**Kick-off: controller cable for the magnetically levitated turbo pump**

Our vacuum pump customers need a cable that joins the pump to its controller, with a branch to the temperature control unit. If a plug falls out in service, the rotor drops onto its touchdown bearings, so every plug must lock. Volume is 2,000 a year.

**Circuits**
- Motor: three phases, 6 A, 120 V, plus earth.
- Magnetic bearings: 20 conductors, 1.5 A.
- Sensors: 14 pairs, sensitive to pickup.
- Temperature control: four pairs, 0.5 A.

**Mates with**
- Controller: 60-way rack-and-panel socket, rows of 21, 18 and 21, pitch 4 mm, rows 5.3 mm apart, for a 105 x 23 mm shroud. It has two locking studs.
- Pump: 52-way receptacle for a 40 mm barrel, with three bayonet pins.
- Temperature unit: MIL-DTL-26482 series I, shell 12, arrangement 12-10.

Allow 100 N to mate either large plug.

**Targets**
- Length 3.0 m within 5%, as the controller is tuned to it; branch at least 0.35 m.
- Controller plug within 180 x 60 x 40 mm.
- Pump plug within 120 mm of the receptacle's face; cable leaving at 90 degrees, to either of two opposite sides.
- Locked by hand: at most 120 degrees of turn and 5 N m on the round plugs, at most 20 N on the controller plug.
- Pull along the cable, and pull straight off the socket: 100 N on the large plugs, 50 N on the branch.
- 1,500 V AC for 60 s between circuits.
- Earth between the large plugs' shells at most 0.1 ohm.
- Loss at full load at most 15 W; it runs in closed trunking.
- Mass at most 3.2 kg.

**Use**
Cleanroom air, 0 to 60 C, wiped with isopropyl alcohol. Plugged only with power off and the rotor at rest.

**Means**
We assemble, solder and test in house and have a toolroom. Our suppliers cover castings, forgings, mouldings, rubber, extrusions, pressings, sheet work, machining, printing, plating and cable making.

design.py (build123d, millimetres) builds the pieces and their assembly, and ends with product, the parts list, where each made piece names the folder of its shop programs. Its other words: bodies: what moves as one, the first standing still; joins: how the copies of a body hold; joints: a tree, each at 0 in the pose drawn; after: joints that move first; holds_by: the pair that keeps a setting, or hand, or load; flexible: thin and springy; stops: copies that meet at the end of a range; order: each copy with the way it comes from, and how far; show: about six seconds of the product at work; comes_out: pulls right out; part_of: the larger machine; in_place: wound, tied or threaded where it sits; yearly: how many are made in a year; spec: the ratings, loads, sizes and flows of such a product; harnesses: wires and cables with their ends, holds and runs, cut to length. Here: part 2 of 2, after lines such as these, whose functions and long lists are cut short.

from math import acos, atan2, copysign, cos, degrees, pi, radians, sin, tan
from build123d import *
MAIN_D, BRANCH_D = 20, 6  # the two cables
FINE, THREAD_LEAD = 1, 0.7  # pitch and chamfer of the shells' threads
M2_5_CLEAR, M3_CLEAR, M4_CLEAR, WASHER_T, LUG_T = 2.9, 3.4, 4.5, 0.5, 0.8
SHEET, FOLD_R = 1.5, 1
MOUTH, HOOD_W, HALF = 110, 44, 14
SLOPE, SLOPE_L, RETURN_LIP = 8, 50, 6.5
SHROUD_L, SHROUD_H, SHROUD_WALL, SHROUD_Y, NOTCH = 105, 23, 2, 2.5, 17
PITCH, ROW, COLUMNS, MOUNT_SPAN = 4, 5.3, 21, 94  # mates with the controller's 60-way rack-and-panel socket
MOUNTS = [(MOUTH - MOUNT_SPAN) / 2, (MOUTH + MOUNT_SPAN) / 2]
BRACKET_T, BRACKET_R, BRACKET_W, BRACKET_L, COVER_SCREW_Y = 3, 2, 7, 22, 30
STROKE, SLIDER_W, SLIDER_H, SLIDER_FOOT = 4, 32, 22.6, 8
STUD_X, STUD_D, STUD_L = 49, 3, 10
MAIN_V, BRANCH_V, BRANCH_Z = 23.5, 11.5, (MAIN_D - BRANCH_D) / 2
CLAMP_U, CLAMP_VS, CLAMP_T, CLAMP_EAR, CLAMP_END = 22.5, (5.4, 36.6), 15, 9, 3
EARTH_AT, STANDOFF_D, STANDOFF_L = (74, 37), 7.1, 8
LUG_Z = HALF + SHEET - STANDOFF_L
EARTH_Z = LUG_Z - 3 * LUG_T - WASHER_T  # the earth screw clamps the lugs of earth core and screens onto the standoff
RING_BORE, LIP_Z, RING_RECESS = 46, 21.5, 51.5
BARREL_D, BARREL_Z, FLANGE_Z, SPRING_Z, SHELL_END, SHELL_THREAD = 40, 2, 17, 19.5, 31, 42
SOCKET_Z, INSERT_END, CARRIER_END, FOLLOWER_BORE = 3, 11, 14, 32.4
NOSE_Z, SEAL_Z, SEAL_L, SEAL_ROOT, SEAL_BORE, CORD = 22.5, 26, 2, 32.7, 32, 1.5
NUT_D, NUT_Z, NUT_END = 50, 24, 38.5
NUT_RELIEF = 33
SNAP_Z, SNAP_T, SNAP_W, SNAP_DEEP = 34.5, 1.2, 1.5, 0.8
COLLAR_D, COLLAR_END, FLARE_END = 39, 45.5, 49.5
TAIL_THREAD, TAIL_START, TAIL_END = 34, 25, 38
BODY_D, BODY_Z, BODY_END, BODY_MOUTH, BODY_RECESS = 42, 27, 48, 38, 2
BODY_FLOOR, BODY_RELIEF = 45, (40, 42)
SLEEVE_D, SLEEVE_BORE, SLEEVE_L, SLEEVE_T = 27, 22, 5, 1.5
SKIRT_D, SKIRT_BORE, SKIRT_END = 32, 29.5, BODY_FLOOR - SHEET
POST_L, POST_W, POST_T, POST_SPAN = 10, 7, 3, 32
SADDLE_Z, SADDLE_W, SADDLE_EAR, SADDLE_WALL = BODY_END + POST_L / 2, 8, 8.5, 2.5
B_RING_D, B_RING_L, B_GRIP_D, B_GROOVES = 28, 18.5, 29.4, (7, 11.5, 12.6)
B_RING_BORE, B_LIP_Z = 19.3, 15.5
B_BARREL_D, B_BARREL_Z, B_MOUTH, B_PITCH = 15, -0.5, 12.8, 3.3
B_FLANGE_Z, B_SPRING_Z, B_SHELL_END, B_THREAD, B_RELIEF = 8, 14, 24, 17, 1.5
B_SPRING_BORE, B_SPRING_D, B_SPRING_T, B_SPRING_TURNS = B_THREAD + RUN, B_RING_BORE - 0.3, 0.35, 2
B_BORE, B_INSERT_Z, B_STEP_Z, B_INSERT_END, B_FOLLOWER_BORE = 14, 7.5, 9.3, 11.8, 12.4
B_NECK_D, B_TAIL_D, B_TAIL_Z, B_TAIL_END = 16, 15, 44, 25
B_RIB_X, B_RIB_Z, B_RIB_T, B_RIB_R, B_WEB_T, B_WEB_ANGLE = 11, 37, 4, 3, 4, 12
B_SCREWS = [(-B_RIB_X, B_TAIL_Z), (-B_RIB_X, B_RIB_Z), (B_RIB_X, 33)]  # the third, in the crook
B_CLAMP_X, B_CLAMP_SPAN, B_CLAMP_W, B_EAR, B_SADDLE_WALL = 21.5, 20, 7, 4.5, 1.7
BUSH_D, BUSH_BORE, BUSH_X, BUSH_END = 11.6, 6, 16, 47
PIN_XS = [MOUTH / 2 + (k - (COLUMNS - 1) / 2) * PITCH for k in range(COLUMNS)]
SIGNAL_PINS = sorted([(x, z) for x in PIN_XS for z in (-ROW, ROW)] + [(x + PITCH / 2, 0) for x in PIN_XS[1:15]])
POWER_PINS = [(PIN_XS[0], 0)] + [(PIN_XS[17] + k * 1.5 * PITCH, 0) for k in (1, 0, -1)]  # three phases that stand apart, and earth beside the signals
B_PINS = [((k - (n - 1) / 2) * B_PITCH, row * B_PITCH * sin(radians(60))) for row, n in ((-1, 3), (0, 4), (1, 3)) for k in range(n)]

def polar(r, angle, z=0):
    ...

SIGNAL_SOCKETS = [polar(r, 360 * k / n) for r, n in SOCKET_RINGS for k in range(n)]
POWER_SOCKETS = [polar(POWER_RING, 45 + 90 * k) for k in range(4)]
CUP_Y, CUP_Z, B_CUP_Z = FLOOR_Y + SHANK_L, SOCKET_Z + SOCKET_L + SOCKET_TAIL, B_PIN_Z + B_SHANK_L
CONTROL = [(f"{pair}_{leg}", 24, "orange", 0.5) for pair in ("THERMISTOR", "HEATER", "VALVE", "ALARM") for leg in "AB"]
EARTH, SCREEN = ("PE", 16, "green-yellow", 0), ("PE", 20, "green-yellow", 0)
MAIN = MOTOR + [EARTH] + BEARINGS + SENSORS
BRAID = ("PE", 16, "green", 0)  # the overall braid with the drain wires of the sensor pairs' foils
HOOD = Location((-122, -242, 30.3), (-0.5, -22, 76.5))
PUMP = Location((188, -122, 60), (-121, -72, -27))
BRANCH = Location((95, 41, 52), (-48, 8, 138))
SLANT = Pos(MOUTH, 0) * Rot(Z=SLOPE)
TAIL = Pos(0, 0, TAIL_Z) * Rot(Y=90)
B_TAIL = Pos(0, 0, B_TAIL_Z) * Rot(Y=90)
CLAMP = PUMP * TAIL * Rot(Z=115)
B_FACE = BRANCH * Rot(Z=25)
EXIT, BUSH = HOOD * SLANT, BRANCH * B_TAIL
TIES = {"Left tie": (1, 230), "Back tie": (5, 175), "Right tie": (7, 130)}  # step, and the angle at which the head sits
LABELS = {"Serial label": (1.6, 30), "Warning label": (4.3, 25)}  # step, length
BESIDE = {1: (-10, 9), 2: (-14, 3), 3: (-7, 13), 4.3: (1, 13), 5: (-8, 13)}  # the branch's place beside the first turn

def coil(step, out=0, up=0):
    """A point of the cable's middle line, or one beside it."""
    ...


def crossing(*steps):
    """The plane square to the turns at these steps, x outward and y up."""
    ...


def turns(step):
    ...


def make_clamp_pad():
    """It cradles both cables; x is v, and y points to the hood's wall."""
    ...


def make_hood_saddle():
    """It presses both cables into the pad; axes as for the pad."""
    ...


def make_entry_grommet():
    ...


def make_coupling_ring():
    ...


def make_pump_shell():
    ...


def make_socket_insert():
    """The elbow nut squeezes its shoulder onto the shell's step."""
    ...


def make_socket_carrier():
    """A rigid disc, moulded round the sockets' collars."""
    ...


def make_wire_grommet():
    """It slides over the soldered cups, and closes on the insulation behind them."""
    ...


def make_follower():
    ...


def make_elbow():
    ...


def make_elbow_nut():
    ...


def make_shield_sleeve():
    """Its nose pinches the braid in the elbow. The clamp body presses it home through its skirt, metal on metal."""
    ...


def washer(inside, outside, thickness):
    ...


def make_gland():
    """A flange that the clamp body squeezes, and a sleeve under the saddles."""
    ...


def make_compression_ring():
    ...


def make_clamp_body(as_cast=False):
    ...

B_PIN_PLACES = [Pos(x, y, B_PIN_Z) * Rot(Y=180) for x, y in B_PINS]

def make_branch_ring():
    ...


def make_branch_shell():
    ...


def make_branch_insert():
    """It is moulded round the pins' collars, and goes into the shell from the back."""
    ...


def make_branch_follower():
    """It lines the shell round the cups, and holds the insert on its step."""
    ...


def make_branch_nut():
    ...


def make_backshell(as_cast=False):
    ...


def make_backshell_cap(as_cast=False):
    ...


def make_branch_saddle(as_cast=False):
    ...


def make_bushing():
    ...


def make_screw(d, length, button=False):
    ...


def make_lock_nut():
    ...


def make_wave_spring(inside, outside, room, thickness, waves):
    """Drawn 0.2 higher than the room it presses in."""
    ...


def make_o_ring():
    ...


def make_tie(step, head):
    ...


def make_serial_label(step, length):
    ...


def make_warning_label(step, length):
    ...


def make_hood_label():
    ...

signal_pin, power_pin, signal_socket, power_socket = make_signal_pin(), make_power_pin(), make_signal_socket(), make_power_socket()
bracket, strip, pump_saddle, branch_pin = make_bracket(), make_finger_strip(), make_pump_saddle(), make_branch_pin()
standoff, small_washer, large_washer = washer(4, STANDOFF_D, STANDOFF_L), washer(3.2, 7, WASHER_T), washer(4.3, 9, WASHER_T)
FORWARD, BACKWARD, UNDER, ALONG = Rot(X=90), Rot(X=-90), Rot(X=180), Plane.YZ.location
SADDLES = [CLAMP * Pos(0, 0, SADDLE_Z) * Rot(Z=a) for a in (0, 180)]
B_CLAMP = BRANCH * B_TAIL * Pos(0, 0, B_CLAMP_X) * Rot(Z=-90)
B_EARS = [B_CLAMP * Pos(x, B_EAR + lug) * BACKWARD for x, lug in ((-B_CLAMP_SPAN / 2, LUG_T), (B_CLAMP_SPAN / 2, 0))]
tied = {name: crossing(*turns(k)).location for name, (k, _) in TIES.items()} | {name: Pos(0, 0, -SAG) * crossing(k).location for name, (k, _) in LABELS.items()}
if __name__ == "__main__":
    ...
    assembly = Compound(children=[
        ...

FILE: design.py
        HOOD * Pos(STUD_X, HOOD_W + SHEET + WASHER_T) * BACKWARD * make_lock_nut(),  # Lock nut-1
        EXIT * Pos(CLAMP_U, 0) * ALONG * make_clamp_pad(),  # Clamp pad-1
        EXIT * Pos(CLAMP_U, 0) * ALONG * make_hood_saddle(),  # Hood saddle-1
        *[EXIT * Pos(CLAMP_U, v, -CLAMP_EAR) * UNDER * make_screw(3, 20) for v in CLAMP_VS],  # Hood clamp screw
        HOOD * Pos(*EARTH_AT, HALF + SHEET) * UNDER * standoff,  # Standoff-1
        HOOD * Pos(*EARTH_AT, EARTH_Z) * large_washer,  # Earth washer-1
        HOOD * Pos(*EARTH_AT, EARTH_Z) * UNDER * make_screw(4, 8),  # Earth screw-1
        HOOD * SLANT * Pos(SLOPE_L - SHEET, 0) * ALONG * make_entry_grommet(),  # Entry grommet-1
        *[HOOD * Pos(x, COVER_SCREW_Y, -HALF - SHEET) * UNDER * make_screw(3, 5, button=True) for x in MOUNTS],  # Cover screw
        HOOD * Pos(0, 21, 0) * make_hood_label(),  # Hood label-1
        PUMP * make_pump_shell(),  # Pump shell-1
        PUMP * Rot(Z=45) * make_coupling_ring(),  # Coupling ring-1
        PUMP * Pos(0, 0, SPRING_Z) * make_wave_spring(SHELL_THREAD + 0.4, RING_BORE - 0.4, LIP_Z - SPRING_Z, 0.8, 4),  # Pump wave spring-1
        PUMP * make_socket_insert(),  # Socket insert-1
        *[PUMP * Pos(p.X, p.Y, SOCKET_Z) * signal_socket for p in SIGNAL_SOCKETS],  # Signal socket
        *[PUMP * Pos(p.X, p.Y, SOCKET_Z) * power_socket for p in POWER_SOCKETS],  # Power socket
        PUMP * make_socket_carrier(),  # Socket carrier-1
        PUMP * make_wire_grommet(),  # Wire grommet-1
        PUMP * make_follower(),  # Follower-1
        PUMP * Pos(0, 0, SEAL_Z + SEAL_L / 2) * make_o_ring(),  # O-ring-1
        PUMP * make_elbow(),  # Elbow-1
        PUMP * make_elbow_nut(),  # Elbow nut-1
        PUMP * Pos(0, 0, SNAP_Z) * washer(COLLAR_D - 2 * SNAP_DEEP, COLLAR_D + 2 * SNAP_DEEP, SNAP_T),  # Snap ring-1
        CLAMP * make_shield_sleeve(),  # Shield sleeve-1
        CLAMP * make_gland(),  # Gland-1
        CLAMP * Pos(0, 0, SKIRT_END) * make_compression_ring(),  # Compression ring-1
        CLAMP * make_clamp_body(),  # Clamp body-1
        *[place * pump_saddle for place in SADDLES],  # Pump saddle
        *[place * Pos(POST_SPAN / 2, SADDLE_EAR) * BACKWARD * large_washer for place in SADDLES],  # Lock washer
        *[place * Pos(POST_SPAN / 2, SADDLE_EAR + WASHER_T) * BACKWARD * make_screw(4, 18) for place in SADDLES],  # Pump clamp screw
        B_FACE * make_branch_shell(),  # Branch shell-1
        BRANCH * Rot(Z=85) * make_branch_ring(),  # Branch ring-1
        BRANCH * Pos(0, 0, B_SPRING_Z) * make_wave_spring(B_SPRING_BORE, B_SPRING_D, B_LIP_Z - B_SPRING_Z, B_SPRING_TURNS * B_SPRING_T, 3),  # Branch wave spring-1
        B_FACE * make_branch_insert(),  # Branch insert-1
        *[B_FACE * place * branch_pin for place in B_PIN_PLACES],  # Branch pin
        BRANCH * Pos(0, 0, B_INSERT_END) * make_branch_follower(),  # Branch follower-1
        BRANCH * make_branch_nut(),  # Branch nut-1
        BRANCH * make_backshell(),  # Backshell-1
        BRANCH * make_backshell_cap(),  # Backshell cap-1
        *[BRANCH * Pos(x, B_RIB_T, z) * BACKWARD * make_screw(2.5, 8) for x, z in B_SCREWS],  # Cap screw
        B_CLAMP * make_branch_saddle(),  # Branch saddle-1
        *[place * small_washer for place in B_EARS],  # Branch clamp washer
        *[place * Pos(0, 0, WASHER_T) * make_screw(3, 14) for place in B_EARS],  # Branch clamp screw
        BRANCH * B_TAIL * Pos(0, 0, BUSH_X) * make_bushing(),  # Bushing-1
        tied["Left tie"] * make_tie(*TIES["Left tie"]),  # Left tie-1
        tied["Back tie"] * make_tie(*TIES["Back tie"]),  # Back tie-1
        tied["Right tie"] * make_tie(*TIES["Right tie"]),  # Right tie-1
        tied["Serial label"] * make_serial_label(*LABELS["Serial label"]),  # Serial label-1
        tied["Warning label"] * make_warning_label(*LABELS["Warning label"]),  # Warning label-1
    ])


def at(place, *point):
    return [round(v, 2) for v in (place * Pos(*point)).position]


def way(place, *direction):
    return [round(v, 4) for v in (place * Pos(*direction)).position - place.position]


def copies(name, last, first=1):
    return [f"{name}-{k}" for k in range(first, last + 1)]


def put(what, place, *direction, travel=40):
    return {"put": what if isinstance(what, list) else [what], "from": way(place, *direction), "travel": travel}


def made(material, finish, *names, **more):
    return {name: {"folder": name.lower().replace(" ", "_"), "material": material, "finish": finish, **more} for name in names}


def thread(male, d, place, z0, z1):
    return [{"male": male, "d": d, "pitch": FINE, "from": at(place, 0, 0, z0), "to": at(place, 0, 0, z1)}]


HOOD_CUPS = [at(HOOD, x, CUP_Y, z) for x, z in POWER_PINS + SIGNAL_PINS]


def cups(on, place, point, out, spots, **more):
    return {"on": on, "by": "solder", "at": at(place, *point), "out": way(place, *out), "pins": {str(k): p for k, p in enumerate(spots, 1)}, **more}


def lug(screw, d, place, point, angle):
    return {"on": screw, "by": f"ring M{d}", "at": at(place, *point), "out": way(place, *polar(1, angle)), "row": way(place, 0, 0, -1), "after": screw}


def hold(by, place, point, along):
    return {"by": by, "at": at(place, *point), "along": way(place, *along)}


def tie_holds(places):
    """Where the ties hold a cable; places gives its offset from the coil's middle line at each step."""
    holds = {}
    for name, (step, _) in TIES.items():
        plane = crossing(*turns(step))
        for k in sorted(set(places) & set(turns(step))):
            x, y, _ = plane.to_local_coords(coil(k, *places[k]))
            holds[f"tie {k}"] = {"tie": name + "-1", "at": at(plane.location, x, y, 0), "along": list(crossing(k).z_dir)}
    return holds


def wire(net, gauge, colour, amps, first, second):
    return [net, first, second, f"AWG{gauge} PTFE {colour}", amps]


def cores(kind, d, nets):
    return [{"kind": kind, "d": d, "from": "in", "to": "out", "cores": [wire(*net, str(k), str(k)) for k, net in enumerate(nets, 1)]}]


def tails(first, second, nets):
    return [wire(*net, f"{first}.{k}", f"{second}.{k}") for k, net in enumerate(nets, 1)]


# Free length from each tied step to the next hold
SPANS = {1: 305, 5: 140, 7: 395, 13: 310, 17: 139, 19: 311, 25: 319, 29: 166.5, 31: 414, 37: 281, 41: 165, 43: 72}
TURNS = [word for k in range(min(SPANS), max(SPANS) + 1) for word in ((f"tie {k}", SPANS[k]) if k in SPANS else [list(coil(k))])]

PE, MAIN_DRAIN, DRAIN = MAIN.index(EARTH) + 1, len(MAIN) + 1, len(CONTROL) + 1
STRIP_U, STRIP_Z = 9, TAIL_END - SLEEVE_L  # where the jackets end

main_harness = {
    "name": "Main cable", "after": "@gland",
    "ends": {"pins": cups("Signal pin-23", HOOD, (PIN_XS[7] + PITCH / 2, CUP_Y, 0), polar(1, 40), HOOD_CUPS[:len(MAIN)]),
             "earth": lug("Earth screw-1", 4, HOOD, (*EARTH_AT, LUG_Z), 0),
             "screen": lug("Earth screw-1", 4, HOOD, (*EARTH_AT, LUG_Z - 2 * LUG_T), 180),
             "in": hold("strip", EXIT, (STRIP_U, MAIN_V, 0), (1, 0, 0)), "out": hold("strip", CLAMP, (0, 0, STRIP_Z), (0, 0, -1)),
             "sockets": cups("Power socket-1", PUMP, (0, 0, CUP_Z), (0, 0, 1), [at(PUMP, p.X, p.Y, CUP_Z) for p in POWER_SOCKETS + SIGNAL_SOCKETS]),
             "sleeve": {"on": "Shield sleeve-1", "by": "solder", "at": at(PUMP * TAIL, 0, (SLEEVE_D + SLEEVE_BORE) / 4, STRIP_Z), "out": way(CLAMP, 0, 0, -1)}},
    # The hood saddle clamps both jackets into the pad; the entry grommet only guides them
    "holds": {"entry": hold("Entry grommet-1", EXIT, (SLOPE_L, MAIN_V, 0), (1, 0, 0)),
              "gland": hold("Gland-1", CLAMP, (0, 0, BODY_END + 2), (0, 0, -1)),
              **tie_holds(dict.fromkeys(SPANS, (0, 0)))},
    # The pump plug's tails lie along the outside of the bend: that slack brings them clear of the elbow for soldering
    "runs": [["pins", 71, "in", 41, "entry", 62.5, *TURNS, "gland", 17, "out", 101, "sockets"],
             ["earth", 39, "in"], ["screen", 75, "in"], ["out", 45, "sleeve"]],
    "wires": [*tails("pins", "in", MAIN), *tails("out", "sockets", MAIN), wire(*EARTH, "earth.1", f"in.{PE}"), wire(*EARTH, f"out.{PE}", "sleeve.1"),
              wire(*BRAID, "screen.1", f"in.{MAIN_DRAIN}"), wire(*BRAID, f"out.{MAIN_DRAIN}", "sleeve.2")],
    # 4 AWG16, 10 AWG20 pairs and 14 screened AWG24 pairs, all twisted; their screens count as one core
    "cables": cores("53x0.5 screened cable", MAIN_D, MAIN + [BRAID]),
}
EARTH_LOOP = [(53, 1, 38), (47, 0, 31), (41, 1, 34)]
branch_harness = {
    "name": "Branch cable", "after": "Branch follower-1",
    "ends": {"pins": cups("Signal pin-51", HOOD, (PIN_XS[18], CUP_Y, -ROW), (0, 1, 0), HOOD_CUPS[len(MAIN):]),
             "in": hold("strip", EXIT, (STRIP_U, BRANCH_V, BRANCH_Z), (1, 0, 0)), "out": hold("strip", BUSH, (0, 0, BUSH_X - 2), (0, 0, -1)),
             "lug": lug("Branch clamp screw-1", 3, BRANCH, (B_CLAMP_X, B_CLAMP_SPAN / 2, B_TAIL_Z - B_EAR), -24),
             "earth": lug("Earth screw-1", 4, HOOD, (*EARTH_AT, LUG_Z - LUG_T), -45),
             "plug": cups("Branch pin-5", B_FACE, (0, 0, B_CUP_Z), (0, 0, 1), [at(B_FACE, x, y, B_CUP_Z) for x, y in B_PINS])},
    "holds": {"entry": hold("Entry grommet-1", EXIT, (SLOPE_L, BRANCH_V, BRANCH_Z), (1, 0, 0)),
              "bushing": hold("Bushing-1", BUSH, (0, 0, BUSH_END - 2), (0, 0, -1)),
              **tie_holds(BESIDE)},
    "runs": [["pins", 41, "in", 41, "entry", 66.5, "tie 1", 299, *[list(coil(k, *BESIDE[k])) for k in (2, 3, 4.3)], "tie 5", 35, "bushing", 31, "out", 35, "plug"],
             ["bushing", 40, *[at(BRANCH, *p) for p in EARTH_LOOP], "lug"], ["earth", 53, "in"]],
    "wires": [*tails("pins", "in", CONTROL), *tails("out", "plug", CONTROL), wire(*SCREEN, "earth.1", f"in.{DRAIN}"), wire(*SCREEN, f"out.{DRAIN}", "lug.1")],
    "cables": cores("9x0.25 screened cable", BRANCH_D, CONTROL + [SCREEN]),  # eight cores and the screen's drain; two pins are spare
}

NICKEL, RUBBER = "nickel", "black rubber"
OLIVE = "#4b4c33"
HOOD_PINS, BRANCH_PINS = copies("Signal pin", len(SIGNAL_PINS)) + copies("Power pin", len(POWER_PINS)), copies("Branch pin", len(B_PINS))
SOCKETS = copies("Signal socket", len(SIGNAL_SOCKETS)) + copies("Power socket", 4)

product = {
    "name": "Turbomolecular pump controller cable, 3 m",
    "yearly": 2000,
    "part_of": "turbomolecular pump and its controller",
    "pieces": {
        **made("steel DC01", NICKEL, "Hood", "Bracket"),
        **made("steel HC340LA", NICKEL, "Cover"),  # a pull at the cable entry bends its back wall
        **made("PBT-GF30 V0", "#55564f plastic", "Pin block", "Pin retainer"),
        **made("PBT-GF30 V0", "black plastic", "Socket carrier", "Branch insert"),
        **made("brass C260", "gold", "Signal pin", "Power pin", "Branch pin"),
        **made("phosphor bronze", "gold", "Signal socket", "Power socket"),
        **made("beryllium copper", NICKEL, "Finger strip", flexible=True),
        **made("stainless steel 304", "stainless steel", "Slider", "Compression ring"),
        **made("mild steel S235", NICKEL, "Hood saddle", "Clamp pad"),
        **made("rubber CR", RUBBER, "Entry grommet", "Socket insert", "Wire grommet", "Gland", "Bushing"),
        **made("aluminium 6061-T6", NICKEL, "Coupling ring"),
        **made("brass C360", "tin", "Shield sleeve"),
        **made("aluminium 6061-T6", NICKEL, "Pump shell", threads=thread(True, SHELL_THREAD, Pos(), SHELL_END, NUT_Z)),
        **made("aluminium 6061-T6", NICKEL, "Elbow nut", threads=thread(False, SHELL_THREAD, Pos(), NUT_Z, NUT_RELIEF)),
        **made("aluminium A356", "polished nickel", "Elbow", threads=thread(True, TAIL_THREAD, TAIL, TAIL_END, BODY_Z)),
        **made("zinc", NICKEL, "Clamp body", threads=thread(False, TAIL_THREAD, Pos(), BODY_Z + BODY_RECESS, BODY_RELIEF[0])),
        **made("zinc", NICKEL, "Pump saddle"),
        **made("acetal (POM)", "white plastic", "Follower", "Branch follower"),
        **made("aluminium 6061-T6", OLIVE + " anodised", "Branch ring"),
        **made("aluminium 6061-T6", OLIVE + " passivated", "Branch shell", threads=thread(True, B_THREAD, Pos(), B_SHELL_END, B_RING_L)),
        **made("aluminium 6061-T6", OLIVE + " passivated", "Branch nut", threads=thread(False, B_THREAD, Pos(), B_RING_L, B_SHELL_END)),
        **made("zinc", OLIVE + " passivated", "Backshell", "Backshell cap", "Branch saddle"),
        # The shells' threads, and screws that have no spring washer, are set with thread-locker
        "Block screw": {"bought": "ISO7045 M2.5x8"}, "Cap screw": {"bought": "ISO7045 M2.5x8"}, "Cover screw": {"bought": "ISO7380 M3x5"},
        "Earth screw": {"bought": "ISO7045 M4x8"}, "Branch clamp screw": {"bought": "ISO7045 M3x14"}, "Hood clamp screw": {"bought": "ISO7045 M3x20"},
        "Pump clamp screw": {"bought": "ISO7045 M4x18"}, **{name: {"bought": "DIN137 M4"} for name in ("Lock washer", "Earth washer")},
        **{name: {"bought": "DIN137 M3"} for name in ("Slider washer", "Branch clamp washer")},
        "Stud": {"bought": "STUD M3x10", "material": "stainless steel 420", "finish": "stainless steel"},  # the hardened grade, which clinches into stainless sheet
        "Standoff": {"bought": "STANDOFF M4x8"}, "Lock nut": {"bought": "DIN466 M3"}, "O-ring": {"bought": "ORING 32x1.5"},
        "Snap ring": {"bought": "flat-wire snap ring 37.4 x 40.6 x 1.2, coiled to size", "material": "stainless spring steel 301", "finish": "stainless steel", "flexible": True},
        "Pump wave spring": {"bought": "single-turn wave spring 42.4 x 45.6 x 0.8, coiled to size", "material": "stainless spring steel 301", "finish": "stainless steel", "flexible": True},
        "Branch wave spring": {"bought": f"nested wave spring {B_SPRING_BORE:g} x {B_SPRING_D:g} x {B_SPRING_T}, {B_SPRING_TURNS} turns, coiled to size",
                               "material": "stainless spring steel 301", "finish": "stainless steel", "flexible": True},
        **{name: {"bought": "cable tie 200 x 3.6", "material": "PA6", "finish": "black plastic"} for name in TIES},
        **{name: {"bought": "wrap-round polyester cable label", "material": "PET", "finish": "white plastic"} for name in LABELS},  # stuck to the jacket
        "Hood label": {"bought": "self-adhesive polyester label 30 x 20", "material": "PET", "finish": "white plastic"},
    },
    "bodies": {"cable": [], "slider": ["Slider-1", "Stud-1", "Slider washer-1"], "lock nut": ["Lock nut-1"], "pump ring": ["Coupling ring-1"], "branch ring": ["Branch ring-1"]},
    "joins": [*[[name, "Hood-1", "weld"] for name in copies("Bracket", 2) + ["Clamp pad-1"]],  # projection welds on the brackets, two fillets on the pad
              ["Standoff-1", "Hood-1", "press"], ["Stud-1", "Slider-1", "press"],  # self-clinching: their flush heads lock into the sheet
              *[[name, sheet, "solder"] for name, sheet in zip(copies("Finger strip", 4), ("Hood-1", "Hood-1", "Cover-1", "Cover-1"))],
              *[[carrier, name, "overmould"] for names, carrier in ((SOCKETS, "Socket carrier-1"), (BRANCH_PINS, "Branch insert-1")) for name in names],
              *[[name, "Socket insert-1", "press"] for name in SOCKETS],
              ["Hood label-1", "Hood-1", "glue"], ["Entry grommet-1", "Hood-1", "snap"],
              ["Pin retainer-1", "Pin block-1", "glue"],
              ["Backshell-1", "Branch nut-1", "clamp"], ["Backshell cap-1", "Branch nut-1", "clamp"]],
    "joints": [
        # Unplugged, the rings turn all round; plugged, the receptacle's pins stop and seat them after 95 degrees
        {"name": "pump bayonet", "type": "hinge", "on": "cable", "moves": "pump ring", "at": at(PUMP, 0, 0, 0), "axis": way(PUMP, 0, 0, -1), "holds_by": ["Pump wave spring-1", "Coupling ring-1"]},
        {"name": "branch bayonet", "type": "hinge", "on": "cable", "moves": "branch ring", "at": at(BRANCH, 0, 0, 0), "axis": way(BRANCH, 0, 0, -1), "holds_by": ["Branch wave spring-1", "Branch ring-1"]},
        {"name": "slide lock", "type": "slide", "on": "cable", "moves": "slider", "at": at(HOOD, STUD_X, HOOD_W, 0), "axis": way(HOOD, 1, 0, 0), "range": [0, STROKE],
         "after": {"lock nut": 180}, "holds_by": ["Slider washer-1", "Cover-1"]},  # the wave washer still presses with the nut eased
        {"name": "lock nut", "type": "screw", "on": "slider", "moves": "lock nut", "at": at(HOOD, STUD_X, HOOD_W, 0), "axis": way(HOOD, 0, 1, 0), "pitch": 0.5,
         "range": [0, 360 * (STUD_L - 2 * SHEET - WASHER_T) / 0.5], "comes_out": True},
    ],
    "stops": [{"joint": "slide lock", "at": end, "between": ["Stud-1", "Cover-1"]} for end in (0, STROKE)],
    "harnesses": [main_harness, branch_harness],
    "order": [
        {"put": ["Hood-1"]}, put(copies("Bracket", 2) + ["Clamp pad-1"], HOOD, 0, 0, -1), put("Standoff-1", HOOD, 0, 0, 1), put(copies("Finger strip", 2), HOOD, 0, 0, -1),
        put("Entry grommet-1", EXIT, 1, 0, 0),
        {"group": "pin block", "steps": [{"put": ["Pin block-1"]}, put(HOOD_PINS, HOOD, 0, -1, 0), put("Pin retainer-1", HOOD, 0, -1, 0)]},
        put("@pin block", HOOD, 0, -1, 0), put(copies("Block screw", 2), HOOD, 0, -1, 0),
        # Each closed ring goes onto the cable before the contacts. These are soldered in the open, and the shells come last, from the front
        {"group": "gland", "steps": [{"put": ["Clamp body-1"]}, *[put(what, CLAMP, 0, 0, -1) for what in ("Compression ring-1", "Gland-1", "Shield sleeve-1")]]},
        {"group": "elbow", "steps": [{"put": ["Elbow-1"]}, put("Elbow nut-1", PUMP, 0, 0, -1), *[{"put": [name], "in_place": "opened"} for name in ("Snap ring-1", "O-ring-1")]]},
        {"group": "sockets", "steps": [{"put": ["Socket carrier-1"]}, put(SOCKETS, PUMP, 0, 0, -1), put("Socket insert-1", PUMP, 0, 0, -1)]},  # contacts come moulded in
        {"group": "pump shell", "steps": [{"put": ["Pump shell-1"]}, *[put(what, PUMP, 0, 0, 1) for what in ("Pump wave spring-1", "Coupling ring-1")]]},
        put("@gland", CLAMP, 0, 0, -1), put("@elbow", CLAMP, 0, 0, -1),  # the clamp body is screwed tight only after the elbow nut
        *[put(what, PUMP, 0, 0, -1) for what in ("Follower-1", "Wire grommet-1", "@sockets", "@pump shell")],
        *[put(f"{name}-{k}", CLAMP, 0, side, 0) for name in ("Pump saddle", "Lock washer", "Pump clamp screw") for k, side in ((1, 1), (2, -1))],
        {"group": "branch pins", "steps": [{"put": ["Branch insert-1"]}, put(BRANCH_PINS, BRANCH, 0, 0, -1)]},
        {"group": "branch shell", "steps": [{"put": ["Branch shell-1"]}, *[put(what, BRANCH, 0, 0, 1) for what in ("Branch wave spring-1", "Branch ring-1")]]},
        put("Bushing-1", BUSH, 0, 0, -1), *[put(what, BRANCH, 0, 0, -1) for what in ("Branch nut-1", "Branch follower-1", "@branch pins", "@branch shell")],
        put("Backshell-1", BRANCH, 0, -1, 0), put("Backshell cap-1", BRANCH, 0, 1, 0), put(copies("Cap screw", len(B_SCREWS)), BRANCH, 0, 1, 0),
        *[put(what, BRANCH, 0, 0, -1) for what in ("Branch saddle-1", copies("Branch clamp washer", 2), copies("Branch clamp screw", 2))],
        *[put(what, HOOD, 0, 0, -1) for what in ("Earth washer-1", "Earth screw-1", "Hood saddle-1", copies("Hood clamp screw", 2))],
        {"group": "slider", "steps": [{"put": ["Slider-1"]}, put("Stud-1", HOOD, 0, -1, 0, travel=60)]},
        {"group": "cover", "steps": [{"put": ["Cover-1"]}, put(copies("Finger strip", 4, 3), HOOD, 0, 0, 1)]},
        put("@slider", HOOD, 0, 1, 0, travel=50), put("@cover", HOOD, 0, 1, 0, travel=60),
        put(copies("Cover screw", 2), HOOD, 0, 0, -1), put("Slider washer-1", HOOD, 0, 1, 0), put("Lock nut-1", HOOD, 0, 1, 0), put("Hood label-1", HOOD, -1, 0, 0),
        *[{"put": [name + "-1"], "in_place": "wound"} for name in LABELS], *[{"put": [name + "-1"], "in_place": "tied"} for name in TIES],
    ],
    "spec": {"volts": 120, "range_c": [0, 60], "grams": 2770,  # 1.9 kg of it is cable
             "mates": [["Pin block-1", "60-way rack-and-panel plug", at(HOOD, MOUTH / 2, SHROUD_Y, 0), way(HOOD, 0, -1, 0)],
                       ["Pump shell-1", "52-way bayonet plug", at(PUMP, 0, 0, BARREL_Z), way(PUMP, 0, 0, -1)],
                       ["Branch shell-1", "MIL-DTL-26482 series I plug, shell size 12, arrangement 12-10", at(BRANCH, 0, 0, B_BARREL_Z), way(BRANCH, 0, 0, -1)]],
             "loads": [{"on": "Hood saddle-1", "newtons": 100, "way": way(EXIT, 1, 0, 0)}, {"on": "Clamp body-1", "newtons": 100, "way": way(CLAMP, 0, 0, 1)},
                       {"on": "Branch saddle-1", "newtons": 50, "way": way(BUSH, 0, 0, 1)}],
             "work": [{"drive": "slide lock", "by": "finger", "out": "slide lock", "travel": STROKE, "newtons": 10}]},
    "show": [{"move": {"lock nut": 180}, "seconds": 0.8}, {"move": {"slide lock": STROKE}, "seconds": 1}, {"move": {"lock nut": 0}, "seconds": 0.8},
             {"move": {"pump bayonet": 95}, "seconds": 1.7}, {"move": {"branch bayonet": 95}, "seconds": 1.7}],
}
